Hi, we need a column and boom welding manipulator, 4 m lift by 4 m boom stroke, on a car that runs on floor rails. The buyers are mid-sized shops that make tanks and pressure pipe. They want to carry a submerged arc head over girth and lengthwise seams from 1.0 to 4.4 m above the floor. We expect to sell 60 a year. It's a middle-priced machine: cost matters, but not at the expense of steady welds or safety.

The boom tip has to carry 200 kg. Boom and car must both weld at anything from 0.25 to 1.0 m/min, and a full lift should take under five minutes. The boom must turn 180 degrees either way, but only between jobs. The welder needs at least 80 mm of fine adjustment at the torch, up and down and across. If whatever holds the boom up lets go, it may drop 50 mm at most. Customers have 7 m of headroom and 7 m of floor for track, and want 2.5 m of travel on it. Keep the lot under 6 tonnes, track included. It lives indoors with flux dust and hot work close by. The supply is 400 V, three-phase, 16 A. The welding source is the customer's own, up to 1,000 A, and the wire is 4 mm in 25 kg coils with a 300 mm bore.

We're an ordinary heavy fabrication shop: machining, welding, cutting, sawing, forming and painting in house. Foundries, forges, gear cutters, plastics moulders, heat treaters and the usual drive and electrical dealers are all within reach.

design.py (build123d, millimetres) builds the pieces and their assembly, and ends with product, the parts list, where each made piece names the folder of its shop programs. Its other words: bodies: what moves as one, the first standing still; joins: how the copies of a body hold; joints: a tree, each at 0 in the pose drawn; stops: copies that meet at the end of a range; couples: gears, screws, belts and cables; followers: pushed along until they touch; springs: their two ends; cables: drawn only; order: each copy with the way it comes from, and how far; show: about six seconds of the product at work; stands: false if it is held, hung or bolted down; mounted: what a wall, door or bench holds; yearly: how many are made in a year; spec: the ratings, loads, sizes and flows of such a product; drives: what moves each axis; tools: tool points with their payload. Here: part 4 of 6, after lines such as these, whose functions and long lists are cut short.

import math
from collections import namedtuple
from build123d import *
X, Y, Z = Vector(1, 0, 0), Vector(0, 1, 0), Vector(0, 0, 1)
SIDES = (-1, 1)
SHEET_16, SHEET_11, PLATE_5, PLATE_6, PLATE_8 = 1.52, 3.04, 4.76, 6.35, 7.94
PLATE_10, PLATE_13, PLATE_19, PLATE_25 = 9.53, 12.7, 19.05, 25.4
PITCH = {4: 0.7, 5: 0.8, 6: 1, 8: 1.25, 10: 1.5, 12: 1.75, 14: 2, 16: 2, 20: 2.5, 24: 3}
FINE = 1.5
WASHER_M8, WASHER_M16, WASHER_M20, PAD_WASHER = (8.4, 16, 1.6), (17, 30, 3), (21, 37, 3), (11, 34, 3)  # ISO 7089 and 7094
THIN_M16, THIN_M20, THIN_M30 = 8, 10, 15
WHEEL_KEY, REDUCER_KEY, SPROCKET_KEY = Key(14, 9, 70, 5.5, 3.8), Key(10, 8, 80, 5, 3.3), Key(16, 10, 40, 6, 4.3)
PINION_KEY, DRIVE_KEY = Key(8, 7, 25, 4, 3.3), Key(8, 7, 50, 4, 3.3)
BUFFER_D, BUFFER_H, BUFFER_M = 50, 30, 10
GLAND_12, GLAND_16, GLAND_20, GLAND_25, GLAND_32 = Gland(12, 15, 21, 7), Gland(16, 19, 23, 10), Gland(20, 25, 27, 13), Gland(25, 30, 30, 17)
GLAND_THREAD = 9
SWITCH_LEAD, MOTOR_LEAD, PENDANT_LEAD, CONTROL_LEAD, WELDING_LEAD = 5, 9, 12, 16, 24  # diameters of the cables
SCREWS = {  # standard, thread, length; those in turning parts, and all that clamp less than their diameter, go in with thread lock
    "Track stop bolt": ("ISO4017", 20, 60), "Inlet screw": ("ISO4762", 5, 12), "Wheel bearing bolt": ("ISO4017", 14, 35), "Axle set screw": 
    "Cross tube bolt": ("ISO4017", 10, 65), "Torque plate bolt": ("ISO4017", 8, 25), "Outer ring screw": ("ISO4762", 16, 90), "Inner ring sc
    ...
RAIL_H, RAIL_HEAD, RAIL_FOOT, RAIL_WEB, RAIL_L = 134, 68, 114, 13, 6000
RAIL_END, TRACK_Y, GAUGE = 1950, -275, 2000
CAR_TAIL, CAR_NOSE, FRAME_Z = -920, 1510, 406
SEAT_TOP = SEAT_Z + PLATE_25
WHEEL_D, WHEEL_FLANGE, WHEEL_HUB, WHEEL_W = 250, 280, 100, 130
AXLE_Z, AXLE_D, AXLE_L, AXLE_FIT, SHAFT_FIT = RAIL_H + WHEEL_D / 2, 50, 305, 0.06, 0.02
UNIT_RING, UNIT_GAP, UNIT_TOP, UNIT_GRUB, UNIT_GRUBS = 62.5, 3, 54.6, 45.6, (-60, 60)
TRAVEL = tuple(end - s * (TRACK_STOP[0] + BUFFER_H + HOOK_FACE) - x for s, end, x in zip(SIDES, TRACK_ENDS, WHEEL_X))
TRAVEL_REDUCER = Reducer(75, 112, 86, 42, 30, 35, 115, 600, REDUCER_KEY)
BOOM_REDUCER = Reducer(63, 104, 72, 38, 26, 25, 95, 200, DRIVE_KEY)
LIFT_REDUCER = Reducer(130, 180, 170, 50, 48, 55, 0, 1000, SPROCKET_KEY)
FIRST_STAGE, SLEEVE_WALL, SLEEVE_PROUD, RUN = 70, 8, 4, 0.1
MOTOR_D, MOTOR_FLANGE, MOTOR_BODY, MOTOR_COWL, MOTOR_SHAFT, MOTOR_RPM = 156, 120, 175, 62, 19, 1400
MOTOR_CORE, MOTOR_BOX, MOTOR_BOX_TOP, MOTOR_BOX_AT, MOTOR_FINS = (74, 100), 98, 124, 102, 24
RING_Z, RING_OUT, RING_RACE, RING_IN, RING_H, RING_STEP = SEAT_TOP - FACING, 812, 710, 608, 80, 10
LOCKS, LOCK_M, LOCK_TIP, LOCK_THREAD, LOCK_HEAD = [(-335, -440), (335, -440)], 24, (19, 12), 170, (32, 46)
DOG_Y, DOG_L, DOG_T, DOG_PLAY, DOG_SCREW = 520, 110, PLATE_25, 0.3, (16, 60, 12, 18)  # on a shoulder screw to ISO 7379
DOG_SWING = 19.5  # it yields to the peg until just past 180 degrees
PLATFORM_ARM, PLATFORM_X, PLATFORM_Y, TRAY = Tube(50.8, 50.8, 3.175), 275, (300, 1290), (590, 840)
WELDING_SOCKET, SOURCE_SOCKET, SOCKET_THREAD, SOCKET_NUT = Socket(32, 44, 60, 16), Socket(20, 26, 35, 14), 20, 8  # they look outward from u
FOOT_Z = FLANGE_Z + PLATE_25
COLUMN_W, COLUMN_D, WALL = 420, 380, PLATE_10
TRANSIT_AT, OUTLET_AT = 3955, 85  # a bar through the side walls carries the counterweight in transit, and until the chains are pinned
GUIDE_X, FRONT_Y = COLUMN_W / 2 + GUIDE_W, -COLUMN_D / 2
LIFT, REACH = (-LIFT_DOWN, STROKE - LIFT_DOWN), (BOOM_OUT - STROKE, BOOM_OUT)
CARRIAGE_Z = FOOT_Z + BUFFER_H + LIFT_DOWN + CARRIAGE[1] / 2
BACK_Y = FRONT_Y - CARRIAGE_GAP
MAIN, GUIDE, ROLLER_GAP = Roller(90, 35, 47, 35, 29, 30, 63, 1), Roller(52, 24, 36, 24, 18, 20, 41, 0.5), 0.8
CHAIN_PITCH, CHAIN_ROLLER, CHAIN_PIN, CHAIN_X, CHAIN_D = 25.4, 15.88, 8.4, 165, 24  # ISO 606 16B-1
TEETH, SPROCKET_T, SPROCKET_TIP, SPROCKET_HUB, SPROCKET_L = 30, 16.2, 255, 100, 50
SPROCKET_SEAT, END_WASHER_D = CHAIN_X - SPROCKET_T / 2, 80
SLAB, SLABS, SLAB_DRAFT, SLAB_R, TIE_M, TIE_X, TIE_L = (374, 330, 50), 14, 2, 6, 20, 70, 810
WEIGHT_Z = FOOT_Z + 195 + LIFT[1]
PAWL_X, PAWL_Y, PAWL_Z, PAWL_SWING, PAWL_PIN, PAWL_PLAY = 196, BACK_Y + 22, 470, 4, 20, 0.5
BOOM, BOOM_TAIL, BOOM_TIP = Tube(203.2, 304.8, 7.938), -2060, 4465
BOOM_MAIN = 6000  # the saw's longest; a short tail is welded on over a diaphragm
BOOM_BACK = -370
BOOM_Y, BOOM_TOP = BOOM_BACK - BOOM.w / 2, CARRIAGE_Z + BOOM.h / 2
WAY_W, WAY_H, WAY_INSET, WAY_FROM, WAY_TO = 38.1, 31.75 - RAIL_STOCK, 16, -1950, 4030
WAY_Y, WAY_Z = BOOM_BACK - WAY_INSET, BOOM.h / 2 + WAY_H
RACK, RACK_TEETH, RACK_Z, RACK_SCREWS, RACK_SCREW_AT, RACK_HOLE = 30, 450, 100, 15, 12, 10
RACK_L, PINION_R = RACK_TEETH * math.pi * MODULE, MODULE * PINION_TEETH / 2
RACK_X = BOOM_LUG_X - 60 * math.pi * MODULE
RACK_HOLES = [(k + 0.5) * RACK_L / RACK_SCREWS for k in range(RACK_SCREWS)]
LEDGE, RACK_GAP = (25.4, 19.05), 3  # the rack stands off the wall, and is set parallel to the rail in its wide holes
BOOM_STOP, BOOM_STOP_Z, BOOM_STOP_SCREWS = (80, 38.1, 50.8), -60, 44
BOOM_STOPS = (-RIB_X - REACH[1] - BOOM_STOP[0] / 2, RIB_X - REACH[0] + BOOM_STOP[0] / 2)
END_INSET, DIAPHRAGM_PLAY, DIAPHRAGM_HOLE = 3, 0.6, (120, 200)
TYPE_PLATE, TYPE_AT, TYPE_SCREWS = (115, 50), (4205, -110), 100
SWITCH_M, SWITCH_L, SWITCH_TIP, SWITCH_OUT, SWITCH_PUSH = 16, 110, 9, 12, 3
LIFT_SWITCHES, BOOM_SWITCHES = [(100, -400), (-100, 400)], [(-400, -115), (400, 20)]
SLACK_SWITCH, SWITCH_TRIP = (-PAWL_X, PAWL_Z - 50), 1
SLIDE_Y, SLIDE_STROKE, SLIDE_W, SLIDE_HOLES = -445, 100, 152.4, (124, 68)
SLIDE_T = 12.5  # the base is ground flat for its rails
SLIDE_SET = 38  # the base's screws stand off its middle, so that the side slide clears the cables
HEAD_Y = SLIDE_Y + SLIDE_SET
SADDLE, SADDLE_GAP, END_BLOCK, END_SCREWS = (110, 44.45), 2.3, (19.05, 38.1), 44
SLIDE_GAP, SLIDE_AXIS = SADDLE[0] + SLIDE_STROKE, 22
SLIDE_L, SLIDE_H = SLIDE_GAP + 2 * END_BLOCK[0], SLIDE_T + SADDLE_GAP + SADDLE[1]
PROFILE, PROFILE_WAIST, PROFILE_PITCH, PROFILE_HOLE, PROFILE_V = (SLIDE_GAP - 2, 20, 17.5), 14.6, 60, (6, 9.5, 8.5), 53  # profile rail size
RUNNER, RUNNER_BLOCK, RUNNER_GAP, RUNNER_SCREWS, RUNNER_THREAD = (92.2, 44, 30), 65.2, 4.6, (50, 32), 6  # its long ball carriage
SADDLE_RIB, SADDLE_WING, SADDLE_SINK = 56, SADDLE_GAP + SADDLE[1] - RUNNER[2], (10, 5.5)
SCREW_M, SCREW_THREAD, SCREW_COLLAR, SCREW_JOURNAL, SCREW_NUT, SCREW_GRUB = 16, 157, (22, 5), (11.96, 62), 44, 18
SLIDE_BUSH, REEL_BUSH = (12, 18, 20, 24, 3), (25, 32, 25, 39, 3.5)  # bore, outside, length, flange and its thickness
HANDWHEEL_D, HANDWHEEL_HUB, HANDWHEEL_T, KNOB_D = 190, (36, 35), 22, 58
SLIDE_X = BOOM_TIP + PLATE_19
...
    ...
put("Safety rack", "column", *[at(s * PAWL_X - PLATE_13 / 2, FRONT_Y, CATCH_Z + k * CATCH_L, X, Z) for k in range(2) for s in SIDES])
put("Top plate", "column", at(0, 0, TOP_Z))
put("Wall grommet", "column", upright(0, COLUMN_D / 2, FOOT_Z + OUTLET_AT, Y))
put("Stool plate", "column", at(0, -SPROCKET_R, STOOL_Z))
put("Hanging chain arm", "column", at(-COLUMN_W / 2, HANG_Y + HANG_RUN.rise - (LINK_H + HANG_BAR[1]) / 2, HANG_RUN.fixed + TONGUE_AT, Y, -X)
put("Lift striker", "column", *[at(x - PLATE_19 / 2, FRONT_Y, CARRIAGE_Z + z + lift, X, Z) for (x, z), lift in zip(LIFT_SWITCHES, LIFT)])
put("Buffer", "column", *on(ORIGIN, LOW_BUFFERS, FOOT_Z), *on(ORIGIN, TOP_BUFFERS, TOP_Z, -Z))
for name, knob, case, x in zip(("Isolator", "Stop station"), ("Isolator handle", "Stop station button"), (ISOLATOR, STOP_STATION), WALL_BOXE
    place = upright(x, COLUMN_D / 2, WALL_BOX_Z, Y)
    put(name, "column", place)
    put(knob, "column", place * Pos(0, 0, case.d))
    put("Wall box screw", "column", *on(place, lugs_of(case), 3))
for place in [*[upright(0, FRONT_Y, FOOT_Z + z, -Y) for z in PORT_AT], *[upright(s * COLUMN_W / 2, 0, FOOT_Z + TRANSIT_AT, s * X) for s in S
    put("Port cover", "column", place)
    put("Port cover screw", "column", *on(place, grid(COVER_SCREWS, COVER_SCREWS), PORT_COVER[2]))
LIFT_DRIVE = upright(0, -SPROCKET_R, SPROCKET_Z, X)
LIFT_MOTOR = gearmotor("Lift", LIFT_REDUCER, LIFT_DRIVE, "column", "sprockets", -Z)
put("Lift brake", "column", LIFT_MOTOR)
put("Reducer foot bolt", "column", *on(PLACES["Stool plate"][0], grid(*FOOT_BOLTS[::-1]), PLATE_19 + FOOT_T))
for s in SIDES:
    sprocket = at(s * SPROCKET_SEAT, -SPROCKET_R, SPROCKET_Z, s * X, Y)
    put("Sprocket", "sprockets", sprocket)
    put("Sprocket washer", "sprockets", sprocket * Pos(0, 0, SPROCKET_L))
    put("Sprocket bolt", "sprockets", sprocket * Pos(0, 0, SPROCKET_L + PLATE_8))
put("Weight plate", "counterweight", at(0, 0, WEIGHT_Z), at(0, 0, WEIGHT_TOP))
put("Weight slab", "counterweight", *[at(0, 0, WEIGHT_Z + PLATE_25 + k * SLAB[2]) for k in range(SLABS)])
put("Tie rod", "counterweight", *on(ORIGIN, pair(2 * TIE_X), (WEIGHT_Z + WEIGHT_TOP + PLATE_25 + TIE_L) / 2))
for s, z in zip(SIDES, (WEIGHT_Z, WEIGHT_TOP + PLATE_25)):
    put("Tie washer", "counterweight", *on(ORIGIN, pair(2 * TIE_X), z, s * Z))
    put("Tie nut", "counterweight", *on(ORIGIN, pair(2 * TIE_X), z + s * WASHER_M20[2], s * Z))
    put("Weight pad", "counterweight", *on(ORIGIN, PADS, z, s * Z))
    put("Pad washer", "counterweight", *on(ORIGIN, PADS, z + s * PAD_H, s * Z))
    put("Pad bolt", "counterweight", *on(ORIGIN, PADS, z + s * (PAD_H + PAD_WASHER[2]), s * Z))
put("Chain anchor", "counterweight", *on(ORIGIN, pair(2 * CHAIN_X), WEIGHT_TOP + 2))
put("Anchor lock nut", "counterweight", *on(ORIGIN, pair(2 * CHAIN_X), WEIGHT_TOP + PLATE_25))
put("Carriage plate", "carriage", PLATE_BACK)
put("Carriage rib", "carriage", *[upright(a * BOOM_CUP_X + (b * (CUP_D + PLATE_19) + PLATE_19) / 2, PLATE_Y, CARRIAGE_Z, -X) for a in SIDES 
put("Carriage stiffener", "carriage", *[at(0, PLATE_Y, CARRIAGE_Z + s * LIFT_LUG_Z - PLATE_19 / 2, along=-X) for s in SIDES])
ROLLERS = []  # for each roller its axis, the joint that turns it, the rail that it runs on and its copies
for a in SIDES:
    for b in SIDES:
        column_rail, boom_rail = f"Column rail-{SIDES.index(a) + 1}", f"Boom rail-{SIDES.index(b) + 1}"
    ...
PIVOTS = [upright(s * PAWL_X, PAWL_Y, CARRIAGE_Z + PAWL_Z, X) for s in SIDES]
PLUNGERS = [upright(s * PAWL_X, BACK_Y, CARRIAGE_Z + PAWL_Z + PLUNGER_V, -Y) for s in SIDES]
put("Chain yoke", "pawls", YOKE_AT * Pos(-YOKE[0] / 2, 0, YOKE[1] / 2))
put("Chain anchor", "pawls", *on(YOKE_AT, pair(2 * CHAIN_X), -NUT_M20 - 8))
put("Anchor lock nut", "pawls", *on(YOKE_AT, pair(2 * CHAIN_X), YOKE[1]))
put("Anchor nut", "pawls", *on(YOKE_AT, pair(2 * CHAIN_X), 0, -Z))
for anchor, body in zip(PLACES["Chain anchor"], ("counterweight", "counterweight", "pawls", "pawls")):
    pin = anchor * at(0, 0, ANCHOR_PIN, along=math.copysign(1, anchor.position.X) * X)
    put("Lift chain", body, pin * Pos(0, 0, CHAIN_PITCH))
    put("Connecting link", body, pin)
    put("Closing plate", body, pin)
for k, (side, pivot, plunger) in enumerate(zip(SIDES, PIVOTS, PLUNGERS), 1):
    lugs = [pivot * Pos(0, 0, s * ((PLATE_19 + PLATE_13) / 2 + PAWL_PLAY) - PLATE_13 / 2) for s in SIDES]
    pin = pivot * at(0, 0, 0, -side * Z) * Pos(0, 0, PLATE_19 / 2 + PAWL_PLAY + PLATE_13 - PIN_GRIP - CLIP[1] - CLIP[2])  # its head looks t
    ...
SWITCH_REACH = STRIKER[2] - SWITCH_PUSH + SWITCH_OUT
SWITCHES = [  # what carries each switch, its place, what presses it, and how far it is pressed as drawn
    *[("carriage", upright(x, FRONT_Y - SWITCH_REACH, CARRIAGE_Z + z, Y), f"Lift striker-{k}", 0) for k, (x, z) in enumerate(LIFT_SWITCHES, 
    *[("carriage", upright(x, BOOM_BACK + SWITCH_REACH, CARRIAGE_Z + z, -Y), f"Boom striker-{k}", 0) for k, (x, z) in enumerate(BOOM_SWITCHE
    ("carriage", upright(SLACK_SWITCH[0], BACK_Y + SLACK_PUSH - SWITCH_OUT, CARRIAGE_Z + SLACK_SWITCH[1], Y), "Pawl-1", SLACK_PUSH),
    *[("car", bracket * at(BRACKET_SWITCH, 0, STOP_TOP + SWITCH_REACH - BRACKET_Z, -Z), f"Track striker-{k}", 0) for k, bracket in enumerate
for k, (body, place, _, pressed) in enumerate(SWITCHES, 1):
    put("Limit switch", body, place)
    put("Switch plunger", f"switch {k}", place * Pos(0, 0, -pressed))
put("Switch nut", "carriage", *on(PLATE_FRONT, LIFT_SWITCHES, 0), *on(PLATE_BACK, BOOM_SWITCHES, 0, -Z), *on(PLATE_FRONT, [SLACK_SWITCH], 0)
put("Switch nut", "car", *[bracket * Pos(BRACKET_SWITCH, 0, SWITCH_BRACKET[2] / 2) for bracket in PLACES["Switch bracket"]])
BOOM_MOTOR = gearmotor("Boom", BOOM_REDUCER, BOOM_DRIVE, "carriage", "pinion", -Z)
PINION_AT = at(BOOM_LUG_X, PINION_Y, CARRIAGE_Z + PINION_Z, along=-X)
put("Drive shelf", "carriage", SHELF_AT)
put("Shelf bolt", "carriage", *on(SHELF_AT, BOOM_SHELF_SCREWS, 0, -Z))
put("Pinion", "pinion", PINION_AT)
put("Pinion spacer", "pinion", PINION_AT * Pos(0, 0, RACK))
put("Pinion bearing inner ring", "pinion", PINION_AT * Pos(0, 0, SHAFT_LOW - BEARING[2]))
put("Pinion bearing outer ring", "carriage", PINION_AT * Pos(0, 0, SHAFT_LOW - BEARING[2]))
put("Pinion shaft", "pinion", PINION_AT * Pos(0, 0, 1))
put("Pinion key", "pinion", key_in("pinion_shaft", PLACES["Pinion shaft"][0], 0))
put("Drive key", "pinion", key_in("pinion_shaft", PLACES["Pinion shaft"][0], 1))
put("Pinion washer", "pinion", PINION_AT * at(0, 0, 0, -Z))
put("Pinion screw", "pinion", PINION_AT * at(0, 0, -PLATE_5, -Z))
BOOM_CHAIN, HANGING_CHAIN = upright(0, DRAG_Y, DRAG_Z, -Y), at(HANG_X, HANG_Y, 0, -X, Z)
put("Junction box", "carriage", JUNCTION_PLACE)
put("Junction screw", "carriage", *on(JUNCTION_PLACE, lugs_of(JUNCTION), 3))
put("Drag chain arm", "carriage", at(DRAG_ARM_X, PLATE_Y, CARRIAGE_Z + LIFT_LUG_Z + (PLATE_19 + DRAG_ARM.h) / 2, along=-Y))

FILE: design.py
put("Drag chain tray", "carriage", at(DRAG_TRAY_X[0], DRAG_Y, CARRIAGE_Z + DRAG_TRAY_Z))
put("Tray plug", "carriage", *tube_ends("Drag chain tray", 0, DRAG_TRAY_X[1] - DRAG_TRAY_X[0]))
put("Hanging chain post", "carriage", at(HANG_X, BACK_Y, CARRIAGE_Z + HANG_Z, along=Y))
CHAINS = {}  # by the joint that each one follows
for joint, place, run, fixed, moving in (("reach", BOOM_CHAIN, BOOM_RUN, "carriage", "boom"), ("lift", HANGING_CHAIN, HANG_RUN, "column", "carriage")):
    far = run.fixed - run.bend, run.rise - run.radius
    heading = 180 + math.degrees(math.atan2(far[1], far[0]) - math.asin(run.radius / math.hypot(*far)))  # from the fixed bracket to the bend
    ends = place * Pos(run.fixed, run.rise), place * Pos(run.moving, 0)
    strand = ends[0] * Rot(0, 0, heading)
    bend = [place * Pos(run.bend, run.radius) * Rot(0, 0, heading + (360 - heading) * k / 8) * Pos(0, -run.radius) for k in range(9)]
    CHAINS[joint] = {"fixed": fixed, "moving": moving, "ends": ends, "last pin": strand * Pos(run.links * LINK, 0), "bend": bend,
                     "copies": put("Fixed chain bracket", fixed, ends[0]) + put("Drag chain links", fixed, *[strand] * bool(run.links)) + put("Moving chain bracket", moving, ends[1])}
    for bracket, body in zip(ends, (fixed, moving)):
        put("Drag chain screw", body, *[bracket * at(TONGUE_AT, TONGUE[1] - LINK_H / 2, s * TONGUE_SCREWS / 2, Y) for s in SIDES])

# ---- Boom
SPLICE_X, TIP_PLATE = BOOM_TIP - BOOM_MAIN, upright(BOOM_TIP, BOOM_Y, CARRIAGE_Z, X)
TYPE_PLACE = upright(TYPE_AT[0], BOOM_BACK - BOOM.w, CARRIAGE_Z + TYPE_AT[1], -Y)
put("Boom tube", "boom", at(0, BOOM_Y, CARRIAGE_Z))
put("Boom tail", "boom", at(BOOM_TAIL, BOOM_Y, CARRIAGE_Z))
put("Boom diaphragm", "boom", upright(SPLICE_X - PLATE_13 / 2, BOOM_Y + DIAPHRAGM_PLAY / 2, CARRIAGE_Z - DIAPHRAGM_PLAY / 2, X))  # it lies against the floor and one wall
put("Boom rail", "boom", *[at(WAY_FROM, WAY_Y - WAY_W / 2, CARRIAGE_Z + s * (WAY_Z - WAY_H / 2), s * Z) for s in SIDES])
put("Rack ledge", "boom", at(RACK_X, BOOM_BACK + LEDGE[0] / 2, CARRIAGE_Z + RACK_Z - LEDGE[1] / 2))
put("Drag chain trough", "boom", at(0, DRAG_Y, BOOM_TOP))
put("Tip plate", "boom", TIP_PLATE)
put("Tail plate", "boom", upright(BOOM_TAIL, BOOM_Y, CARRIAGE_Z, -X))
put("Boom striker", "boom", *[at(x - reach, BOOM_BACK, CARRIAGE_Z + z - PLATE_19 / 2) for (x, z), reach in zip(BOOM_SWITCHES, REACH[::-1])])
put("Rack", "boom", at(RACK_X, BOOM_BACK + RACK_GAP, CARRIAGE_Z + RACK_Z))
put("Rack screw", "boom", *on(PLACES["Rack"][0], [(x, RACK_SCREW_AT) for x in RACK_HOLES], RACK))
put("Boom stop", "boom", *[at(x - BOOM_STOP[0] / 2, BOOM_BACK + BOOM_STOP[2] / 2, CARRIAGE_Z + BOOM_STOP_Z, Y) for x in BOOM_STOPS])
put("Boom stop bolt", "boom", *[at(x, BOOM_BACK + BOOM_STOP[2], CARRIAGE_Z + z, Y) for x, z in STOP_SCREWS])
put("Type plate", "boom", TYPE_PLACE)
put("Type plate screw", "boom", *on(TYPE_PLACE, pair(TYPE_SCREWS), SHEET_16))
put("Grommet", "boom", *[at(x, DRAG_Y, BOOM_TOP) for x in GROMMETS])
BOOM_GLANDS = [copy for z, gland in TIP_GLANDS for copy in put_gland(gland, "boom", TIP_PLATE * Pos(GLAND_Y - BOOM_Y, z, PLATE_19))]
put("Pendant", "track", at(*PENDANT_AT, PENDANT[1] / 2, -X, Y))

# ---- Wire reel
REEL = upright(REEL_X, REEL_Y, REEL_Z, -Y) * Rot(0, 0, REEL_TURN)
POST_BACK, BRAKE_AT = BOOM_BACK + POST.h, REEL_HUB[1] + REEL_BUSH[4]
put("Reel post", "boom", at(REEL_X, BOOM_BACK + POST.h / 2, CARRIAGE_Z, Y, Z))
put("Post bolt", "boom", *[at(REEL_X, BOOM_BACK + POST.wall, CARRIAGE_Z + z, Y) for z in POST_SCREWS])
put("Post plug", "boom", *tube_ends("Reel post", POST_LOW, REEL_Z - CARRIAGE_Z + POST_HIGH))
put("Spindle insulator", "boom", upright(REEL_X, BOOM_BACK + INSULATOR[1], REEL_Z, -Y), upright(REEL_X, POST_BACK - INSULATOR[1], REEL_Z, Y))
put("Reel spindle", "boom", upright(REEL_X, BOOM_BACK - INSULATOR[3] + SPINDLE_STUD, REEL_Z, -Y))
put("Spindle washer", "boom", upright(REEL_X, POST_BACK + INSULATOR[3], REEL_Z, Y))
put("Spindle nut", "boom", upright(REEL_X, POST_BACK + INSULATOR[3] + WASHER_M16[2], REEL_Z, Y))
put("Reel hub", "reel", REEL)
put("Reel bush", "reel", REEL * at(0, 0, 0, -Z), REEL * Pos(0, 0, REEL_HUB[1]))
put("Reel hoop", "reel", *[REEL * Pos(0, 0, (REEL_HUB[1] + s * REEL_W) / 2) for s in SIDES])
put("Reel spider", "reel", *[hoop * Pos(0, 0, -PLATE_6 / 2) for hoop in PLACES["Reel hoop"]])
put("Coil pin", "reel", *on(PLACES["Reel spider"][0], circle(COIL_PINS, SPOKES), PLATE_6))
put("Spider bolt", "reel", *on(PLACES["Reel spider"][1], circle(COIL_PINS, SPOKES), PLATE_6))  # the front spider comes off to load a coil
put("Drag washer", "boom", REEL * Pos(0, 0, BRAKE_AT))
put("Drag spring", "boom", REEL * Pos(0, 0, BRAKE_AT + DRAG_WASHER[1]))
put("Reel knob", "boom", REEL * Pos(0, 0, BRAKE_AT + DRAG_WASHER[1] + DRAG_SPRING[4]))

# ---- Torch slides
SLIDES, SCREW_W = [], SLIDE_T + SLIDE_AXIS

for k, (name, fixed, way, handle) in enumerate((("height", "boom", Z, "Handwheel"), ("side", "height slide", Y, "Slide knob"))):
    frame, moving, turning = at(SLIDE_X + k * SLIDE_H, SLIDE_Y + k * SLIDE_SET, CARRIAGE_Z, X, way), f"{name} slide", f"{name} screw"
    screw = frame * at(length_of(TURNED["lead_screw"][0]) - SCREW_JOURNAL[1] + SLIDE_BUSH[4] - SLIDE_GAP / 2, 0, SCREW_W, -X, Z)
    grip = frame * at(-SLIDE_L / 2 - RUN, 0, SCREW_W, -X, Z)
    SLIDES.append({"name": name, "on": fixed, "way": way, "at": screw.position, "base": put("Slide base", fixed, frame),
                   "base screws": put("Slide base screw", fixed, *on(frame, BASE_HOLES, SLIDE_T)),
                   "blocks": put("Slide end block", fixed, *[frame * at(s * (SLIDE_GAP + END_BLOCK[0]) / 2, 0, SLIDE_T + END_BLOCK[1] / 2, X, Y) for s in SIDES]),
                   "block screws": put("End block screw", fixed, *on(frame, grid(SLIDE_GAP + END_BLOCK[0], END_SCREWS), SLIDE_T + END_BLOCK[1])),
                   "rails": put("Slide rail", fixed, *[frame * Pos(0, s * PROFILE_V, SLIDE_T) for s in SIDES]),
                   "rail screws": put("Slide rail screw", fixed, *on(frame, PROFILE_SCREWS, SLIDE_T + PROFILE[2] - PROFILE_HOLE[2])),
                   "carriages": put("Slide carriage", moving, *[frame * Pos(0, s * PROFILE_V, SLIDE_T) for s in SIDES]),
                   "saddle screws": put("Saddle screw", moving, *on(frame, SADDLE_SCREWS, SLIDE_H - SADDLE_SINK[1])),
                   "bush": put("Slide bush", fixed, frame * at(-SLIDE_GAP / 2, 0, SCREW_W, X, Y)),
                   "saddle": put("Slide saddle", moving, frame * Pos(0, 0, SLIDE_H - SADDLE[1] / 2)),
                   "screw": put("Lead screw", turning, screw), "handle": put(handle, turning, grip),
                   "grub": put("Handle set screw", turning, grip * upright(SCREW_JOURNAL[0] / 2 + 12, 0, SCREW_GRUB, X))})
ARM_FLANGE, ARM_AT = at(ARM_X - PLATE_13, HEAD_Y, CARRIAGE_Z, X, Y), at(ARM_X, HEAD_Y, CARRIAGE_Z)
CLAMP = ARM_AT * Pos(ARM_L - CLAMP_AT[0], CLAMP_AT[1], 0)
put("Arm flange", "side slide", ARM_FLANGE)
put("Arm flange screw", "side slide", *on(ARM_FLANGE, SADDLE_HOLES, PLATE_13))
put("Arm screw", "side slide", *on(ARM_FLANGE, grid(ARM_SCREWS, ARM_SCREWS), 0, -Z))
put("Head arm", "side slide", ARM_AT)
put("Clamp rod", "side slide", CLAMP * Pos(0, 0, CLAMP_ROD / 2))
put("Clamp nut", "side slide", *[CLAMP * at(0, 0, s * ARM / 2, s * Z) for s in SIDES])
put("Insulating sleeve", "side slide", upright(HEAD_X - SLEEVE[1], HEAD_Y, CARRIAGE_Z, X))

# ---- Welding head
HEAD, HEAD_TOP, HEAD_END = at(HEAD_X, HEAD_Y, CARRIAGE_Z), HEAD_LOW + HEAD_BOX[2], HEAD_AT + HEAD_BOX[0]
TORCH, FEED, HOPPER_AT = HEAD * Pos(WIRE_X, WIRE_Y, TORCH_TOP), HEAD * upright(FEED_AT, WIRE_Y, 0, -Y), HEAD * Pos(HEAD_END + HOPPER[0] / 2 + 30, 0, 130)
put("Head trunnion", "side slide", HEAD * upright(SLEEVE_FLANGE[1] - TRUNNION[1], 0, 0, X))
put("Trunnion screw", "side slide", *on(HEAD * upright(HEAD_AT, 0, 0, X), grid(TRUNNION_SCREWS, TRUNNION_SCREWS), -TRUNNION_FLANGE[1], -Z))
put("Wire feeder", "side slide", HEAD)
put("Motor insulator", "side slide", HEAD * Pos(FEED_AT, 0, HEAD_TOP))
put("Feed motor", "side slide", HEAD * Pos(FEED_AT, 0, HEAD_TOP + MOTOR_INSULATOR))
put("Feed motor cap", "side slide", HEAD * Pos(FEED_AT, 0, HEAD_TOP + MOTOR_INSULATOR + FEED_MOTOR[1]))
put("Screw insulator", "side slide", *on(PLACES["Feed motor"][0], grid(FEED_SCREWS, FEED_SCREWS), FEED_FLANGE))
put("Feed motor screw", "side slide", *[bush * Pos(0, 0, SCREW_INSULATOR[4]) for bush in PLACES["Screw insulator"]])
put("Motor cap screw", "side slide", *on(PLACES["Feed motor cap"][0], pair(FEED_MOTOR[0] / 2), FEED_CAP - 7))
put("Feed roll", "feed roll", FEED)
put("Torch", "side slide", TORCH)
put("Torch set screw", "side slide", HEAD * upright(WIRE_X, WIRE_Y - TORCH_D / 2 - 10, TORCH_CLAMP_Z, -Y))
put("Flux hopper", "side slide", HOPPER_AT)
put("Hopper bolt", "side slide", *[HEAD * upright(HEAD_END + 6, 0, z, X) for z in HOPPER_BOLTS])

# ---- Cabinet
BOX, DOOR_Z = upright(*CABINET_AT, X), CABINET[2] + DOOR_T
put("Cabinet", "column", BOX)
put("Cabinet door", "column", BOX)
put("Hinge pin", "column", *[BOX * at(HINGE_X, s * HINGE_Y + KNUCKLE[1], CABINET[2], Y) for s in SIDES])
put("Door lock", "column", *on(BOX, [DOOR_LOCK], DOOR_Z))
CONTROLS = "Power lamp", "Reset button", "Emergency stop", "Key switch"
for name, point in zip(CONTROLS, BUTTONS):
    put(name, "column", *on(BOX, [point], DOOR_Z))
    put(f"{name} block", "column", *on(BOX, [point], DOOR_Z - CABINET_WALL))
CABINET_GLANDS = [copy for x, gland in GLANDS.values() for copy in put_gland(gland, "column", BOX * at(x, -CABINET[1] / 2, GLAND_DEPTH, -Y))]
CABINET_GLANDS += put_gland(GLAND_16, "column", BOX * at(TOP_GLAND, CABINET[1] / 2, GLAND_DEPTH, Y))
put("Panel standoff", "column", *on(BOX, grid(*CABINET_BOLTS), CABINET_WALL))
put("Mounting panel", "column", BOX * Pos(0, 0, PANEL_Z - SHEET_11))
put("Cabinet bolt", "column", *on(BOX, grid(*CABINET_BOLTS), PANEL_Z))
put("DIN rail", "column", *on(BOX, [(0, y) for y in DIN_ROWS], PANEL_Z))
put("Wiring duct", "column", *on(BOX, [(0, y) for y in DUCT_ROWS], PANEL_Z))
put("Inverter", "column", *on(BOX, [(x, INVERTER_Y) for x in INVERTER_X], PANEL_Z))
put("Transformer", "column", *on(BOX, [TRANSFORMER_AT], PANEL_Z))
put("Panel screw", "column", *on(BOX, DIN_HOLES, PANEL_Z + 1), *on(BOX, DUCT_HOLES, PANEL_Z + 2), *on(BOX, INVERTER_HOLES + TRANSFORMER_HOLES, PANEL_Z + 3))
put("Earth lug", "column", *on(BOX, [EARTH_SCREW], PANEL_Z))
put("Earth screw", "column", *on(BOX, [EARTH_SCREW], PANEL_Z + EARTH_LUG[2]))
ON_RAIL = [[] for _ in DIN_ROWS]
for name, (_, _, _, row, places) in GEAR.items():
    ON_RAIL[row] += put(name, "column", *on(BOX, [(x, DIN_ROWS[row]) for x in places], PANEL_Z))


# ======================================================================== Materials and bought parts

S235, S355, C45, FREE_CUTTING = "mild steel S235", "structural steel S355", "steel C45", "free-cutting steel 11SMnPb30"
ORANGE, BLACK, GREY, GREEN, WHITE, PALE = "#f28c14 paint", "#1c1b1a paint", "#7d766e paint", "#22332b paint", "#e9e2dc paint", "#b9b6b2 paint"
BRIGHT, ZINC, BLACKENED, EARTH = "steel", "zinc steel", "blackened steel", "green-yellow plastic"


def thread(male, d, start, stop, pitch=None):
    return {"male": male, "d": d, "pitch": pitch or PITCH[d], "from": list(start), "to": list(stop)}


def tapped(d, face, points, depth, pitch=None):
    return [thread(False, d, face.from_local_coords((x, y, 0)), face.from_local_coords((x, y, -depth)), pitch) for x, y in points]


def threads_of(folder):
    """The threads that the drill jig, the mill and the lathe cut in a piece."""
    found = [t for row in HOLES.get(folder, ()) if row.kind == "tap" for t in tapped(row.d, row.face, row.points, row.depth, row.pitch)]
    for male, steps in zip((True, False), TURNED.get(folder, ())):
        for k, (d, length, *pitch) in enumerate(steps):
            found += [thread(male, d, Z * length_of(steps[:k]), Z * length_of(steps[:k + 1]), p) for p in pitch]
    return found


def made(material, finish, *names, folder=None):
    pieces = {name: {"folder": folder or name.lower().replace(" ", "_"), "material": material, "finish": finish} for name in names}
    return {name: piece | ({"threads": threads_of(piece["folder"])} if threads_of(piece["folder"]) else {}) for name, piece in pieces.items()}


def bought(name, material, finish, grams, threads=None):
    return {"bought": name, "material": material, "finish": finish, "grams": grams} | ({"threads": threads} if threads else {})


def bought_key(key, grams):
    return bought(f"round-ended key {key.w} x {key.h} x {key.length} to DIN 6885", C45, BRIGHT, grams)


def bought_bush(size, grams):
    return bought("flanged sintered bush {} x {} x {}, flange {} x {}".format(*size), "sintered bronze", "bronze", grams)


def bought_gearmotor(name, size, motor, finish, case, wheel, rotor):
    unit, tip = f"two-stage worm reducer size {size.centres}, {size.ratio}:1, with IEC 80 {motor} 400 V {MOTOR_RPM} rpm", SPROCKET_SEAT + SPROCKET_L - 1
    return {f"{name} reducer case": bought(unit, "aluminium A380" if size.circle else "cast iron", finish, case, size.circle and tapped(8, top(size.width / 2), circle(size.circle, 8), 16)),
            f"{name} worm wheel": bought(unit, "phosphor bronze", "bronze", wheel, not size.circle and tapped(16, top(tip), MIDDLE, 36) + tapped(16, underside(-tip), MIDDLE, 36)),
            f"{name} motor housing": bought(unit, "aluminium A380", finish, 8360), f"{name} motor cowl": bought(unit, "steel DC01", finish, 400),
            f"{name} motor rotor": bought(unit, C45, BRIGHT, rotor)}


def bought_roller(name, size, grams):
    unit = f"track roller {'NUKRE' if size is MAIN else 'KRE'}{size.d} with eccentric stud M{size.stud} x {FINE}, sealed"
    return {f"{name} roller stud": bought(unit, "bearing steel 100Cr6", BRIGHT, grams[0], [thread(True, size.stud, -Z * size.collar_l, -Z * size.stud_l, FINE)]),
            f"{name} roller ring": bought(unit, "bearing steel 100Cr6", BRIGHT, grams[1])}


def bought_button(name, unit, finish):
    """The head in front of the door, and the block with the terminals behind it."""
    return {name: bought(unit, "PC", finish, 25, [thread(True, BUTTON_M, Z * 0, -Z * 14, 1)]), f"{name} block": bought(unit, "PA6", "black plastic", 45, tapped(BUTTON_M, top(0), MIDDLE, 16, 1))}


def bought_socket(name, size, unit, finish, grams):
    return {name: bought(f"{unit}, insulated", "brass C360", finish, grams[0], [thread(True, size.thread, Z * 0, -Z * SOCKET_THREAD, FINE)]),
            f"{name} nut": bought(f"lock nut M{size.thread} x {FINE}", "brass C360", "chrome", grams[1], tapped(size.thread, top(SOCKET_NUT), MIDDLE, SOCKET_NUT, FINE))}


def bought_gland(size, thinnest, grams):
    return {f"Gland M{size.thread}": bought(f"cable gland M{size.thread} x {FINE} for {thinnest} to {size.cable} mm", "PA6", "black plastic", grams, [thread(True, size.thread, Z * 0, -Z * GLAND_THREAD, FINE)])}


def bought_plug(size, grams):
    return bought(f"ribbed end plug for box section {size.w} x {size.h}", "LDPE", "black plastic", grams)


BEARING_UNIT, SLEWING_RING = "four-bolt ball bearing unit, size F210, bore 50, with two set screws", "four-point ball slewing ring 010.30.710, sealed"
SWITCH = f"plunger limit switch M16 x 110 with return spring, trips at {SWITCH_TRIP} mm, 1 NC + 1 NO, 24 V 2 A"
WELDING_HEAD = "wire feed unit with worm gearbox and DC motor 110 V 150 W on an insulating flange and coupling, with suppression capacitor"
MAIN_SWITCH, STOP_BOX = "enclosed main switch, 3 poles, 400 V 32 A, lockable, with two glands, IP65", "emergency stop station 68 x 68 with gland, 40 mm head, 2 NC, twist release"
PROFILE_RAIL = "profile rail and carriage 20, long, 208 long, 21.2 kN"
RUBBER_BUFFER = bought("rubber buffer 50 x 30 with stud M10", "rubber NR", "black rubber", 110, [thread(True, BUFFER_M, Z * 0, -Z * 16)])
ENCLOSURE, DRAG_CHAIN = "steel enclosure 750 x 900 x 250, IP55", "drag chain 50 x 58, pitch 67, with steel end brackets"
HANDLE_THREAD = tapped(6, end(HANDWHEEL_HUB[0] / 2), [(0, SCREW_GRUB)], (HANDWHEEL_HUB[0] - SLIDE_BUSH[0]) / 2)
PIECES = {
    **made(S235, BLACK, "Track stop", "Side beam", "End beam", "Cross beam", "Tie beam", "Wheel cheek", "Rail hook", "Torque plate", "Inlet plate", "Cross tube", "Platform arm", "Platform tray",
           "Switch bracket", "Socket plate", "Drag chain arm", "Drag chain tray", "Drag chain trough", "Hanging chain post", "Boom stop", "Reel post", "Slide base", "Slide end block", "Arm flange", "Weight plate", "Sprocket washer"),
    **made(S235, GREY, "Tail deck", "Nose deck", "Stop lug"),
    **made(S235, WHITE, "Reel hoop", "Reel spider", "Coil pin", "Reel hub"),
    **made(S235, ORANGE, "Cabinet arm", "Hanging chain arm", "Rack ledge", "Boom diaphragm", "Tail plate"),
    **made(S235, ORANGE, "Lift striker", "Boom striker", folder="striker"),
    **made(S235, BLACK, "Track striker", folder="striker"),
    **made(S235, ZINC, "Stop dog", "Pinion washer"),
    **made(S355, GREY, "Ring seat", "Car ring", "Table ring", "Turntable"),
    **made(S355, ORANGE, "Foot flange", "Gusset", "Lower front wall", "Upper front wall", "Lower back wall", "Upper back wall", "Lower side wall", "Upper side wall", "Boom tube", "Boom tail", "Tip plate"),
    **made(S355, BLACK, "Top plate", "Stool leg", "Stool plate", "Lifting eye", "Carriage plate", "Carriage rib", "Carriage stiffener", "Lift roller cup", "Boom roller cup", "Lift roller lug",
           "Boom roller lug", "Pinion lug", "Drive shelf", "Pawl lug", "Chain yoke"),
    **made(C45, BLACKENED, "Wheel", "Lock screw", "Lock bar", "Stop peg", "Pinion", "Head trunnion"),
    **made(C45, BRIGHT, "Column rail", "Drive axle", "Idle axle", "Lead screw", "Reel spindle"),
    **made(C45, ORANGE, "Boom rail"),
    **made(FREE_CUTTING, BLACKENED, "Wheel spacer", "Pinion spacer", "Clamp nut", "Reel knob", "Panel standoff"),
    **made("alloy steel 42CrMo4", BLACKENED, "Chain anchor", "Pawl pin"),
    **made("alloy steel 42CrMo4", BRIGHT, "Pinion shaft"),
    **made("wear steel 450 HB", BLACK, "Pawl", "Safety rack"),
    **made("stainless steel 304", "stainless steel", "Pawl plunger"),
    **made("spring steel", BRIGHT, "Pawl spring", "Drag spring"),
    **made("cast iron", BLACK, "Weight slab", "Slide saddle"),
    **made("phosphor bronze", "bronze", "Plunger housing"),
    **made("aluminium 6061-T6", BLACK, "Head arm"),
    **made("aluminium 5052-H32", BLACK, "Type plate"),
    **made("galvanised steel DX51D", ZINC, "Mounting panel"),
    **made("acetal (POM)", "white plastic", "Weight pad"),
    **made("PC", "#dbe7ea plastic", "Port cover"),
    **made("phenolic laminate", "#4a2c1a plastic", "Insulating sleeve", "Spindle insulator", "Drag washer"),
    **{name: {"bought": "{} M{}x{}".format(*size)} for name, size in SCREWS.items()},
    **{name: {"bought": standard} for name, standard in {
        "Cross tube nut": "ISO7040 M10", "Torque plate washer": "ISO7089 M8", "Foot washer": "ISO7089 M20", "Tie rod": f"ROD M{TIE_M}x{TIE_L}", "Tie washer": "ISO7089 M20", "Tie nut": "ISO4032 M20",
        "Anchor nut": "ISO4032 M20", "Anchor lock nut": "ISO4035 M20", "Guide roller nut": "ISO4035 M20x1.5", "Switch nut": "ISO4035 M16", "Spindle washer": "ISO7089 M16", "Spindle nut": "ISO4032 M16",
        "Clamp rod": f"ROD M{CLAMP_M}x{CLAMP_ROD}", "Pinion bearing inner ring": "BEARING 6205", "Pinion bearing outer ring": "BEARING 6205"}.items()},
    **bought_gearmotor("Travel", TRAVEL_REDUCER, "motor 0.75 kW 1.9 A", GREEN, 9500, 3400, 4200),
    **bought_gearmotor("Lift", LIFT_REDUCER, "brake motor 0.75 kW 1.9 A 8 N m", GREEN, 68000, 25000, 6300),
    **bought_gearmotor("Boom", BOOM_REDUCER, "motor 0.55 kW 1.5 A", BLACK, 6500, 2300, 4000),
    **bought_roller("Main", MAIN, (750, 1400)),
    **bought_roller("Guide", GUIDE, (200, 280)),
    "Main roller nut": bought("thin nut M30 x 1.5, DIN 439", C45, ZINC, 130, tapped(MAIN.stud, top(THIN_M30), MIDDLE, THIN_M30, FINE)),
    "Rail": bought("crane rail P38, 6 m", C45, "#4d423b paint", 232000),
    "Supply inlet": bought("appliance inlet CEE 16 A 400 V, five pins, with back shell and gland", "PA6", "red plastic", 230),
    "Wheel bearing housing": bought(BEARING_UNIT, "cast iron", BLACK, 2100),
    "Wheel bearing ring": bought(BEARING_UNIT, "bearing steel 100Cr6", BRIGHT, 400, [t for face in GRUB_FACES for t in tapped(10, face, [(0, UNIT_GRUB)], (UNIT_RING - AXLE_D) / 2)]),
    "Wheel key": bought_key(WHEEL_KEY, 66), "Reducer key": bought_key(REDUCER_KEY, 49), "Pinion key": bought_key(PINION_KEY, 10), "Drive key": bought_key(DRIVE_KEY, 21),
    "Slewing outer ring": bought(SLEWING_RING, "alloy steel 42CrMo4", BLACKENED, 58000),
    "Slewing inner ring": bought(SLEWING_RING, "alloy steel 42CrMo4", BLACKENED, 60000, tapped(16, top(RING_H), INNER_SCREWS, 32)),
    "Dog screw": bought("shoulder screw 16 x 60, M12, ISO 7379, 12.9", "alloy steel 42CrMo4", BLACKENED, 140, [thread(True, DOG_SCREW[2], Z * 0, -Z * DOG_SCREW[3])]),
    **bought_socket("Welding socket", WELDING_SOCKET, "single-pole welding socket for 185 mm2, 630 A", "black rubber", (700, 45)),
    **bought_socket("Source socket", SOURCE_SOCKET, "control socket, 8 pins, 250 V 5 A", "black plastic", (110, 13)),
    "Isolator": bought(MAIN_SWITCH, "PC", "light grey plastic", 520), "Isolator handle": bought(MAIN_SWITCH, "PA6", "red plastic", 55),
    "Stop station": bought(STOP_BOX, "ABS", "yellow plastic", 150), "Stop station button": bought(STOP_BOX, "PA6", "red plastic", 28),
    "Buffer": RUBBER_BUFFER, "Track buffer": RUBBER_BUFFER, "Slew buffer": RUBBER_BUFFER,
    "Lift chain": bought("roller chain 16B-1, 60 kN, 4.9 m for two ends", "alloy steel 42CrMo4", BLACKENED, 250),
    "Connecting link": bought("connecting link 16B-1, press fit", "alloy steel 42CrMo4", BLACKENED, 48), "Closing plate": bought("closing plate 16B-1, press fit", "alloy steel 42CrMo4", BLACKENED, 19),
    "Sprocket": bought("sprocket 16B-1, 30 hardened teeth, bore 55 with keyway", C45, BLACKENED, 6700),
    "Pawl circlip": bought("shaft circlip DIN 471 20 x 1.2, groove 19 x 1.3", "spring steel", BLACKENED, 1.3),
    "Limit switch": bought(SWITCH, "brass C360", "chrome", 110, [thread(True, SWITCH_M, Z * 0, -Z * SWITCH_L)]),
    "Switch plunger": bought(SWITCH, "stainless steel 420", BRIGHT, 17),
    "Junction box": bought("junction box 120 x 120 x 60 with terminals and eight glands, IP65", "aluminium A380", BLACK, 700),
    "Drag chain links": bought(DRAG_CHAIN, "PA6-GF30", "black plastic", 900),
    "Fixed chain bracket": bought(DRAG_CHAIN, "steel DC01", BLACK, 470), "Moving chain bracket": bought(DRAG_CHAIN, "steel DC01", BLACK, 500),
    "Rack": bought("rack set, module 3, 30 x 30, hardened, three butted lengths of 150 teeth", C45, BLACKENED, 26500),
    "Grommet": bought("grommet for a hole of 50 in a wall of 8", "rubber EPDM", "black rubber", 14), "Wall grommet": bought("grommet for a hole of 50 in a wall of 9.5", "rubber EPDM", "black rubber", 15),
    **bought_gland(GLAND_12, 3.5, 4), **bought_gland(GLAND_16, 4.5, 6), **bought_gland(GLAND_20, 7, 11), **bought_gland(GLAND_25, 9, 16), **bought_gland(GLAND_32, 18, 36),
    "Pendant": bought("pendant with ten buttons, three knobs and emergency stop, 24 V", "PP", "yellow plastic", 1200),
    "Reel bush": bought_bush(REEL_BUSH, 61), "Slide bush": bought_bush(SLIDE_BUSH, 23),
    "Slide rail": bought(PROFILE_RAIL, "bearing steel 100Cr6", BRIGHT, 460),
    "Slide carriage": bought(PROFILE_RAIL, "bearing steel 100Cr6", BRIGHT, 390, tapped(5, top(RUNNER[2]), grid(*RUNNER_SCREWS), RUNNER_THREAD)),
    "Handwheel": bought("disc handwheel 190, bore 12", "bakelite", "black plastic", 520, HANDLE_THREAD),
    "Slide knob": bought("fluted knob 58, bore 12", "aluminium 6061-T6", "aluminium", 230, HANDLE_THREAD),

    "Wire feeder": bought(WELDING_HEAD, "aluminium A380", PALE, 9000, tapped(8, end(HEAD_END), [(0, z) for z in HOPPER_BOLTS], 16) + tapped(8, front(WIRE_Y - 21), [(WIRE_X, TORCH_CLAMP_Z)], 10)
                          + tapped(6, top(HEAD_TOP), [(FEED_AT + x, y) for x, y in grid(FEED_SCREWS, FEED_SCREWS)], 16) + tapped(8, end(HEAD_AT + 18), grid(TRUNNION_SCREWS, TRUNNION_SCREWS), 18)),
    "Feed motor": bought(WELDING_HEAD, S235, BLACK, 6000, tapped(6, top(FEED_MOTOR[1]), pair(FEED_MOTOR[0] / 2), 16)),
    "Feed motor cap": bought(WELDING_HEAD, "PP", "#e8641b plastic", 200), "Feed roll": bought(WELDING_HEAD, C45, BRIGHT, 760),
    "Motor insulator": bought(WELDING_HEAD, "phenolic laminate", "#4a2c1a plastic", 105), "Screw insulator": bought(WELDING_HEAD, "phenolic laminate", "#4a2c1a plastic", 1),
    "Torch": bought("submerged arc torch 1000 A with flux nozzle and tip for 4 mm wire", "copper", "copper", 2400),
    "Flux hopper": bought("flux hopper 8 l with bracket and shut-off valve", "steel DC01", PALE, 3150),
    "Cabinet": bought(ENCLOSURE, "steel DC01", PALE, 19000, tapped(8, top(CABINET[2]), [DOOR_LOCK], 8) + [t for row in GLAND_HOLES for t in tapped(row.d, row.face, row.points, row.depth, FINE)]),
    "Cabinet door": bought("door of the enclosure, with gasket", "steel DC01", PALE, 8600),
    "Hinge pin": bought("hinge pin 6 x 60", "stainless steel 304", BRIGHT, 17),
    "Door lock": bought("screw lock M8 with hexagon socket", "zinc", "black paint", 45, [thread(True, 8, Z * 0, -Z * (DOOR_T + 14))]),
    **bought_button("Power lamp", "pilot lamp 22 mm, 24 V", "#3a3a3a plastic"), **bought_button("Reset button", "push button 22 mm, 1 NO, 24 V", "green plastic"),
    **bought_button("Emergency stop", "emergency stop button 22 mm, 2 NC, twist release", "red plastic"), **bought_button("Key switch", "key switch 22 mm, 1 NO, 24 V", "black plastic"),
    "Platform plug": bought_plug(PLATFORM_ARM, 13), "Tray plug": bought_plug(DRAG_TRAY, 39), "Post plug": bought_plug(POST, 21),
    "Earth lug": bought("toothed ring lug M5 for the earth wire", "copper", "tin", 0.6),
    "Pad washer": bought("large washer 11 x 34 x 3 to ISO 7094", S235, ZINC, 19),
    "DIN rail": bought("top-hat rail EN 60715 35 x 7.5", "galvanised steel DX51D", ZINC, 200),
    "Wiring duct": bought("slotted wiring duct 44 x 60", "PVC", "grey plastic", 200),
    "Inverter": bought("frequency inverter 0.75 kW 400 V 2.3 A", "PC-ABS V0", "#3c4046 plastic", 1400),
    "Transformer": bought("control transformer 400 V to 24 V and 110 V, 400 VA", "electrical steel M400-50A", BLACKENED, 6500),
    **{name: bought(unit + ", with rail clip", "PA6 V0", "light grey plastic", grams) for name, unit, grams in (
        ("Circuit breaker", "circuit breaker C6, 3 poles, 400 V", 350), ("Motor protector", "motor protector 1.6 to 2.5 A", 320),
        ("Phase relay", "phase sequence relay 400 V", 130), ("Control fuse", "fuse holder with fuse 6 A", 70), ("Feed fuse", "fuse holder with fuse 2 A", 70),
        ("Rectifier", "rectifier 24 V 6 A", 300), ("Feed controller", "submerged arc weld controller with feed motor drive 110 V 2 A", 550), ("Weld contactor", "contactor 9 A 400 V, coil 24 V", 330),
        ("Contactor", "contactor 9 A 400 V, coil 24 V", 330), ("Safety relay", "safety relay 24 V, two channels", 200), ("Terminal block", "row of terminals 2.5 mm2", 450), ("Earth bar", "earth terminals 6 mm2", 110))},
}
PIECES["Lift brake"] = PIECES["Lift motor rotor"] | {"finish": BLACKENED, "grams": 2300}


# ======================================================================== Joins

def welds(a, b):
    """Seams between two lists of copies; a list of one is welded to every copy of the other."""
    return [[a[k % len(a)], b[k % len(b)], "weld"] for k in range(max(len(a), len(b)))]


def all_welds(a, b):
    return [[p, q, "weld"] for p in a for q in b]


def side_of(name, s):
    return [every(name)[SIDES.index(s)]]


FACES, LOWER_SIDES, UPPER_SIDES = every("Lower front wall", "Lower back wall", "Upper front wall", "Upper back wall"), every("Lower side wall"), every("Upper side wall")
JOINS = [
    *all_welds(every("Side beam"), every("End beam", "Cross beam", "Tail deck", "Nose deck")), *all_welds(every("Cross beam"), every("Tie beam")),
    *welds(every("End beam"), every("Tail deck", "Nose deck")), *all_welds(every("Tail deck", "Nose deck"), ["Cross beam-2", "Ring seat-1"]), *welds(["Car ring-1"], ["Ring seat-1", "Tail deck-1"]), *welds(["Tail deck-1"], ["Cross beam-1", *every("Tie beam")]),
    *welds(every("Track striker"), every("Track stop")[2:]), *welds(every("Switch bracket"), [w["hook"][0] for w in WHEELS if w["side"] == 1]),
    *welds(["Torque plate-1"], ["End beam-1", "Cross beam-1"]), *welds(["Inlet plate-1"], ["End beam-1"]), *welds(every("Stop lug"), ["Ring seat-1"]),
    *[seam for w in WHEELS for seam in all_welds(w[-1]["cheek"] + w[1]["cheek"], side_of("Side beam", w["side"]) + w["hook"])],
    *[[bar, screw, "press"] for bar, screw in zip(every("Lock bar"), every("Lock screw"))],
    *all_welds(every("Platform arm"), every("Turntable", "Platform tray", "Socket plate")), *welds(["Socket plate-1"], ["Platform tray-1"]), *welds(["Table ring-1"], ["Turntable-1"]),
    *all_welds(FACES[:2], LOWER_SIDES), *all_welds(FACES, UPPER_SIDES), *welds(FACES[:2], FACES[2:]), *welds(LOWER_SIDES, UPPER_SIDES),
    *welds(every("Column rail"), LOWER_SIDES), *welds(every("Column rail"), UPPER_SIDES),
    *welds(["Foot flange-1"], FACES[:2] + LOWER_SIDES + every("Column rail", "Gusset")), *welds(every("Gusset"), [LOWER_SIDES[0], FACES[1], LOWER_SIDES[1], FACES[1]]),
    *welds(["Top plate-1"], FACES[2:] + UPPER_SIDES + every("Stool leg", "Lifting eye")), *welds(["Stool plate-1"], every("Stool leg")),
    *welds(every("Cabinet arm"), FACES[1:2]), *welds(["Hanging chain arm-1"], UPPER_SIDES[:1]), *welds(every("Lift striker"), FACES[::2]),
    *welds(every("Safety rack"), ["Upper front wall-1"]), *welds(every("Safety rack")[:2], ["Lower front wall-1"]),
    *welds(["Carriage plate-1"], every("Carriage rib", "Carriage stiffener", "Lift roller cup", "Boom roller cup", "Pawl lug", "Drive shelf", "Drag chain arm", "Hanging chain post")),
    *welds(["Drag chain tray-1", "Carriage stiffener-2"], ["Drag chain arm-1"]), *welds(["Chain yoke-1"], every("Pawl")),
    *[[plate, link, "press"] for plate, link in zip(every("Closing plate"), every("Connecting link"))], *[[chain, link, "linked"] for chain, link in zip(every("Lift chain"), every("Connecting link"))],
    *[[clip, pin, "snap"] for clip, pin in zip(every("Pawl circlip"), every("Pawl pin"))], ["Pinion bearing outer ring-1", "Pinion lug-1", "press"], ["Pinion bearing inner ring-1", "Pinion shaft-1", "press"],
    *welds(["Boom tube-1"], every("Boom tail", "Boom diaphragm", "Boom rail", "Rack ledge", "Tip plate", "Boom striker", "Drag chain trough")),
    *welds(["Boom tail-1"], every("Boom rail", "Tail plate", "Drag chain trough")),
    *[[grommet, "Boom tube-1", "snap"] for grommet in every("Grommet")], ["Wall grommet-1", "Lower back wall-1", "snap"],
    *[[plug, every(tube)[k // 2], "press"] for name, tube in (("Platform plug", "Platform arm"), ("Tray plug", "Drag chain tray"), ("Post plug", "Reel post")) for k, plug in enumerate(every(name))],
    *welds(every("Reel spider"), every("Reel hoop")), *welds(["Reel spider-1"], every("Reel hub", "Coil pin")), *[[bush, "Reel hub-1", "press"] for bush in every("Reel bush")],
    *[[slide["bush"][0], slide["blocks"][0], "press"] for slide in SLIDES],
    ["Head arm-1", "Insulating sleeve-1", "clamp"], ["Insulating sleeve-1", "Head trunnion-1", "press"],
    *[[pin, "Cabinet-1", "press"] for pin in every("Hinge pin")],
    *[[device, rail, "clamp"] for devices, rail in zip(ON_RAIL, every("DIN rail")) for device in devices],
]


# ======================================================================== Joints and drives

def hinge(name, fixed, point, axis, **more):
    return {"name": name, "type": "hinge", "on": fixed, "moves": more.pop("moves", name), "at": list(point), "axis": list(axis), **more}


def slide(name, fixed, point, axis, span, **more):
    return hinge(name, fixed, point, axis, **more) | {"type": "slide", "range": list(span)}


def axis_of(place):
    return Vector(*[round(v, 6) for v in place.z_axis.direction])


MOTORS = {"Travel": (TRAVEL_MOTOR, TRAVEL_REDUCER, "car", "driven wheels"), "Lift": (LIFT_MOTOR, LIFT_REDUCER, "column", "sprockets"), "Boom": (BOOM_MOTOR, BOOM_REDUCER, "carriage", "pinion")}
CHAIN_R, HALF_STROKE = TEETH * CHAIN_PITCH / (2 * math.pi), SLIDE_STROKE / 2
LOCK_OPEN = 720  # two turns free the slew; a lock screw can be run right out
JOINTS = [
    slide("travel", "track", (0, TRACK_Y, RAIL_H), X, TRAVEL, moves="car", lifts_off=True),
    *[hinge(w["body"], "car", w["at"], Y) for w in WHEELS[1:]],
    hinge("slew", "car", (0, 0, RING_Z), Z, moves="column", range=[-180, 180], after={"lock 1": LOCK_OPEN, "lock 2": LOCK_OPEN}, holds_by=["Lock screw-1", "Ring seat-1"]),
    *[hinge(f"lock {k}", "column", (x, y, SEAT_TOP), Z, range=[0, LOCK_OPEN], pitch=PITCH[LOCK_M]) | {"type": "screw"} for k, (x, y) in enumerate(LOCKS, 1)],
    hinge("stop dog", "car", (0, DOG_Y, SEAT_TOP), Z, range=[-DOG_SWING, DOG_SWING]),
    slide("lift", "column", (0, FRONT_Y, CARRIAGE_Z), Z, LIFT, moves="carriage"),
    hinge("sprockets", "column", LIFT_DRIVE.position, X),
    slide("counterweight", "column", (0, 0, WEIGHT_Z), Z, (-LIFT[1], -LIFT[0])),
    hinge("pawls", "carriage", PIVOTS[0].position, X, range=[0, PAWL_SWING], holds_by="load"),  # the pull of the chains keeps them out of the racks
    *[slide(f"pawl plunger {k}", "carriage", place.position, Y, (0, 7)) for k, place in enumerate(PLUNGERS, 1)],
    slide("reach", "carriage", (0, WAY_Y, CARRIAGE_Z), X, REACH, moves="boom"),
    hinge("pinion", "carriage", PINION_AT.position, Z),
    *[hinge(f"{name.lower()} rotor", fixed, motor.position, axis_of(motor)) for name, (motor, _, fixed, _) in MOTORS.items()],
    *[hinge(r["body"], "carriage", r["place"].position, axis_of(r["place"])) for r in ROLLERS],
    *[slide(f"switch {k}", body, place.position, -axis_of(place), (-pressed, SWITCH_PUSH + 1 - pressed)) for k, (body, place, _, pressed) in enumerate(SWITCHES, 1)],
    hinge("reel", "boom", REEL.position, Y, holds_by=["Drag washer-1", "Reel bush-2"]),
    *[slide(f"{s['name']} slide", s["on"], s["at"], s["way"], (-HALF_STROKE, HALF_STROKE)) for s in SLIDES],
    *[hinge(f"{s['name']} screw", s["on"], s["at"], s["way"], range=[-360 * HALF_STROKE / PITCH[SCREW_M], 360 * HALF_STROKE / PITCH[SCREW_M]]) for s in SLIDES],
    hinge("feed roll", "side slide", FEED.position, Y),
]
STOPS = [
    {"joint": "travel", "at": TRAVEL[0], "between": ["Rail hook-1", "Track buffer-3"]}, {"joint": "travel", "at": TRAVEL[1], "between": ["Rail hook-3", "Track buffer-4"]},
    *[{"joint": "stop dog", "at": s * DOG_SWING, "between": ["Stop dog-1", buffer]} for s, buffer in zip(SIDES, every("Slew buffer"))],
    {"joint": "lift", "at": LIFT[0], "between": ["Carriage plate-1", "Buffer-1"]}, {"joint": "lift", "at": LIFT[1], "between": ["Lift roller lug-2", "Buffer-3"]},
    {"joint": "reach", "at": REACH[0], "between": ["Boom stop-2", "Carriage rib-4"]}, {"joint": "reach", "at": REACH[1], "between": ["Boom stop-1", "Carriage rib-1"]},
    *[{"joint": "pawls", "at": angle, "between": ["Pawl-1", "Carriage plate-1"]} for angle in (0, PAWL_SWING)],
    *[{"joint": f"{s['name']} slide", "at": side * HALF_STROKE, "between": [s["saddle"][0], block]} for s in SLIDES for side, block in zip(SIDES, s["blocks"])],
]
COUPLES = [
    *[{"follows": w["body"], "drive": "travel", "between": [w["wheel"][0], side_of("Rail", w["side"])[0]], "friction": True} for w in WHEELS[1:]],
    {"follows": "sprockets", "drive": "lift", "ratio": -math.degrees(1 / CHAIN_R), "cable": True},
    {"follows": "counterweight", "drive": "lift", "ratio": -1, "cable": True},
    {"follows": "pinion", "drive": "reach", "ratio": math.degrees(1 / PINION_R), "between": ["Pinion-1", "Rack-1"]},
    *[{"follows": f"{name.lower()} rotor", "drive": output, "ratio": size.ratio, "between": [f"{name} motor rotor-1", f"{name} worm wheel-1"], "unit": True} for name, (_, size, _, output) in MOTORS.items()],
    *[{"follows": r["body"], "drive": r["joint"], "between": [r["unit"][1], r["rail"]], "friction": True} for r in ROLLERS],
    *[{"follows": f"{s['name']} slide", "drive": f"{s['name']} screw", "ratio": -PITCH[SCREW_M] / 360, "between": [s["saddle"][0], s["screw"][0]]} for s in SLIDES],
]
FOLLOWERS = [
    {"joint": "stop dog", "between": ["Stop dog-1", "Stop peg-1"], "pushed": True},
    *[{"joint": f"pawl plunger {k}", "between": list(copies), "toward": 1} for k, copies in enumerate(zip(every("Pawl plunger"), every("Pawl")), 1)],
    *[{"joint": f"switch {k}", "between": [f"Switch plunger-{k}", striker], "toward": -1} for k, (_, _, striker, _) in enumerate(SWITCHES, 1)],
]


def drive(joint, name, rated, radius, **more):
    """The peak is twice the rated force; the speed follows from the ratio and the wheel's radius."""
    return {"joint": joint, "by": [f"{name} motor housing-1", f"{name} motor rotor-1"], "rated": rated, "peak": 2 * rated, "speed": round(MOTOR_RPM / 60 / MOTORS[name][1].ratio * 2 * math.pi * radius, 1), **more}


# Rated forces are what the reducers bear: 300 N m at the wheels, 1450 N m at the sprockets and 108 N m at the pinion.
# They bear twice that for a start. At each end of each axis a limit switch stops the motor 25 mm or more before the buffer or stop.
DRIVES = [drive("travel", "Travel", 2400, WHEEL_D / 2), drive("lift", "Lift", 12000, CHAIN_R, brake=True), drive("reach", "Boom", 3600, PINION_R),
          {"joint": "feed roll", "by": ["Feed motor-1", "Feed roll-1"], "rated": 15, "peak": 30, "speed": 76}]


# ======================================================================== Cables

def cable(d, finish, *legs):
    """A cable along the corners of its legs, each leg a body and its points, with every corner bent round."""
    corners = [(body, Vector(p)) for body, *points in legs for p in points]
    corners = [(body, p) for k, (body, p) in enumerate(corners) if not k or p != corners[k - 1][1]]
    ways = [(b - a).normalized() for (_, a), (_, b) in zip(corners, corners[1:])]
    points = [(*corners[0], ways[0])]
    for (body, p), a, b in zip(corners[1:], ways, ways[1:]):
        reach = min(3.3 * d, 120) * math.tan(math.radians(a.get_angle(b)) / 2)
        points += [(body, p - a * reach, a), (body, p + b * reach, b)] if reach > 0.5 else [(body, p, (a + b).normalized())]
    return {"d": d, "finish": finish, "through": [[body, [round(v, 2) for v in p], [round(v, 4) for v in way]] for body, p, way in points + [(*corners[-1], ways[-1])]]}


def spots(place, *points):
    return [(place * Pos(*p)).position for p in points]


def in_chain(joint, lane, lead=300):
    """The legs of a cable in a drag chain, from so far before the fixed bracket to the moving one. Its lane lies so far inward of the pins, and so far across."""
    chain, (inward, across) = CHAINS[joint], lane
    return [[chain["fixed"], *spots(chain["ends"][0], *[(x, -inward, across) for x in (lead, 0) if lead]), *spots(chain["last pin"], (0, *lane))],
            [{"reach": "boom", "lift": "column"}[joint], *[p for place in chain["bend"] for p in spots(place, (0, *lane))]],
            [chain["moving"], *spots(chain["ends"][1], (TONGUE_AT * bool(lead), *lane))]]


def motor_gland(place, lead):
    return spots(place, *[(0, MOTOR_BOX_TOP - 24, -MOTOR_BOX_AT - MOTOR_BOX / 2 - 16 - z) for z in (lead, 0)])


def out_of(name, case, side, k, lead):
    """From the terminals of a box, through one of its upper or lower glands and so far on."""
    x, gland = (case.above if side == ABOVE else case.below)[k]
    return spots(PLACES[name][0], *[(x, side * y, 0.6 * case.d) for y in (15, case.h / 2 + gland.height + lead)])


def from_terminals(name, lead=120):
    x, y = GLANDS[name][0], DIN_ROWS[2] - GEAR["Terminal block"][1] / 2
    return spots(BOX, (x, y, 45), (x, y - 30, 45), (x, y - 100, GLAND_DEPTH), (x, -CABINET[1] / 2 - lead, GLAND_DEPTH))


def down_the_axis(start, x, y=0):
    """Down the column's back, and through its grommet to this place beside the slew axis."""
    z = FOOT_Z + OUTLET_AT - y
    return ["column", *start, (x, 250 + y, z + 300), (x, 250 + y, z), (x, y, z)]


def up_to_carriage(start, lane, lead, height):
    """Straight up from the last point, over into the hanging chain, and out of it to this height on the carriage."""
    legs = in_chain("lift", lane, lead)
    return [["column", *start, (start[-1][0], start[-1][1], legs[0][1].Z)], *legs, ["carriage", (HANG_X - lane[1], HANG_Y + lane[0], CARRIAGE_Z + height)]]

def along_boom(lane, lead, grommet, arch, gland, *inside):
    """Through the boom's chain, down at a place in a grommet, and inside the boom to a gland."""
    legs, (x, y), z = in_chain("reach", lane, lead), grommet, CARRIAGE_Z + TIP_GLANDS[gland][0]
    way = [(x - 115, DRAG_Y - lane[1], BOOM_TOP + arch), (x, DRAG_Y + y, BOOM_TOP + arch), *(inside or [(x, DRAG_Y + y, z)])]
    return [*legs, ["boom", legs[-1][1] + X * 45, *way, (BOOM_TIP - 300, GLAND_Y, z)]]


def from_junction(k, x, z):
    return ["carriage", *out_of("Junction box", JUNCTION, ABOVE, k, 70), (x, JUNCTION_Y, CARRIAGE_Z + 330), (x, JUNCTION_Y, CARRIAGE_Z + z)]


def welding_lead(k):
    side, wall, lug = SIDES[k], (-165 - 30 * k, COLUMN_D / 2 + 14), WIRE_X - 30 - 28 * k
    socket = PLACES["Welding socket"][k] * Pos(0, 0, WELDING_SOCKET.h)
    start = [*spots(socket, (0, 0, 0), (0, 0, 850), (0, 200, 850)), (*wall, 1300)]
    return cable(WELDING_LEAD, "black rubber", *up_to_carriage(start, (0, -side * LANE), 330 - 30 * k, 640),
                 *along_boom((0, side * LANE), 440 + 50 * k, (GROMMETS[k], -8 * side), 100, k), ["boom", (SLIDE_X + 70, GLAND_Y, CARRIAGE_Z + TIP_GLANDS[k][0])],
                 ["side slide", *spots(HEAD * Pos(0, 0, 14 * side), *SAG, (lug, WIRE_Y, -320)), *spots(HEAD, (lug, WIRE_Y, TORCH_TOP + TORCH_LUG_Z - TORCH_LUG[2] / 2))])


def switch_tail(k, lead=40):
    return spots(SWITCHES[k][1], (0, 0, -SWITCH_L - lead), (0, 0, -SWITCH_L))


def switch_lead(k, gland, drop, *way):
    """It leaves the junction box downward, and runs along the back of the carriage plate."""
    start = out_of("Junction box", JUNCTION, BELOW, gland, drop)
    return cable(SWITCH_LEAD, "grey rubber", ["carriage", *start, *[(x, y, start[1].Z if z is None else CARRIAGE_Z + z) for x, y, z in way], *switch_tail(k)])


def through_window(k, x, z):
    tail = switch_tail(k)[0]
    return (x, JUNCTION_Y, None), (x, JUNCTION_Y, z), (tail.X, tail.Y, z)


def car_switch_lead(k, name, y, inboard):
    tail = switch_tail(k, FRAME_Z - 16 - STOP_TOP - SWITCH_REACH - SWITCH_L)
    return cable(SWITCH_LEAD, "grey rubber", down_the_axis(from_terminals(name), 0, y), ["car", (0, y, tail[0].Z), (tail[0].X, inboard, tail[0].Z), *tail])
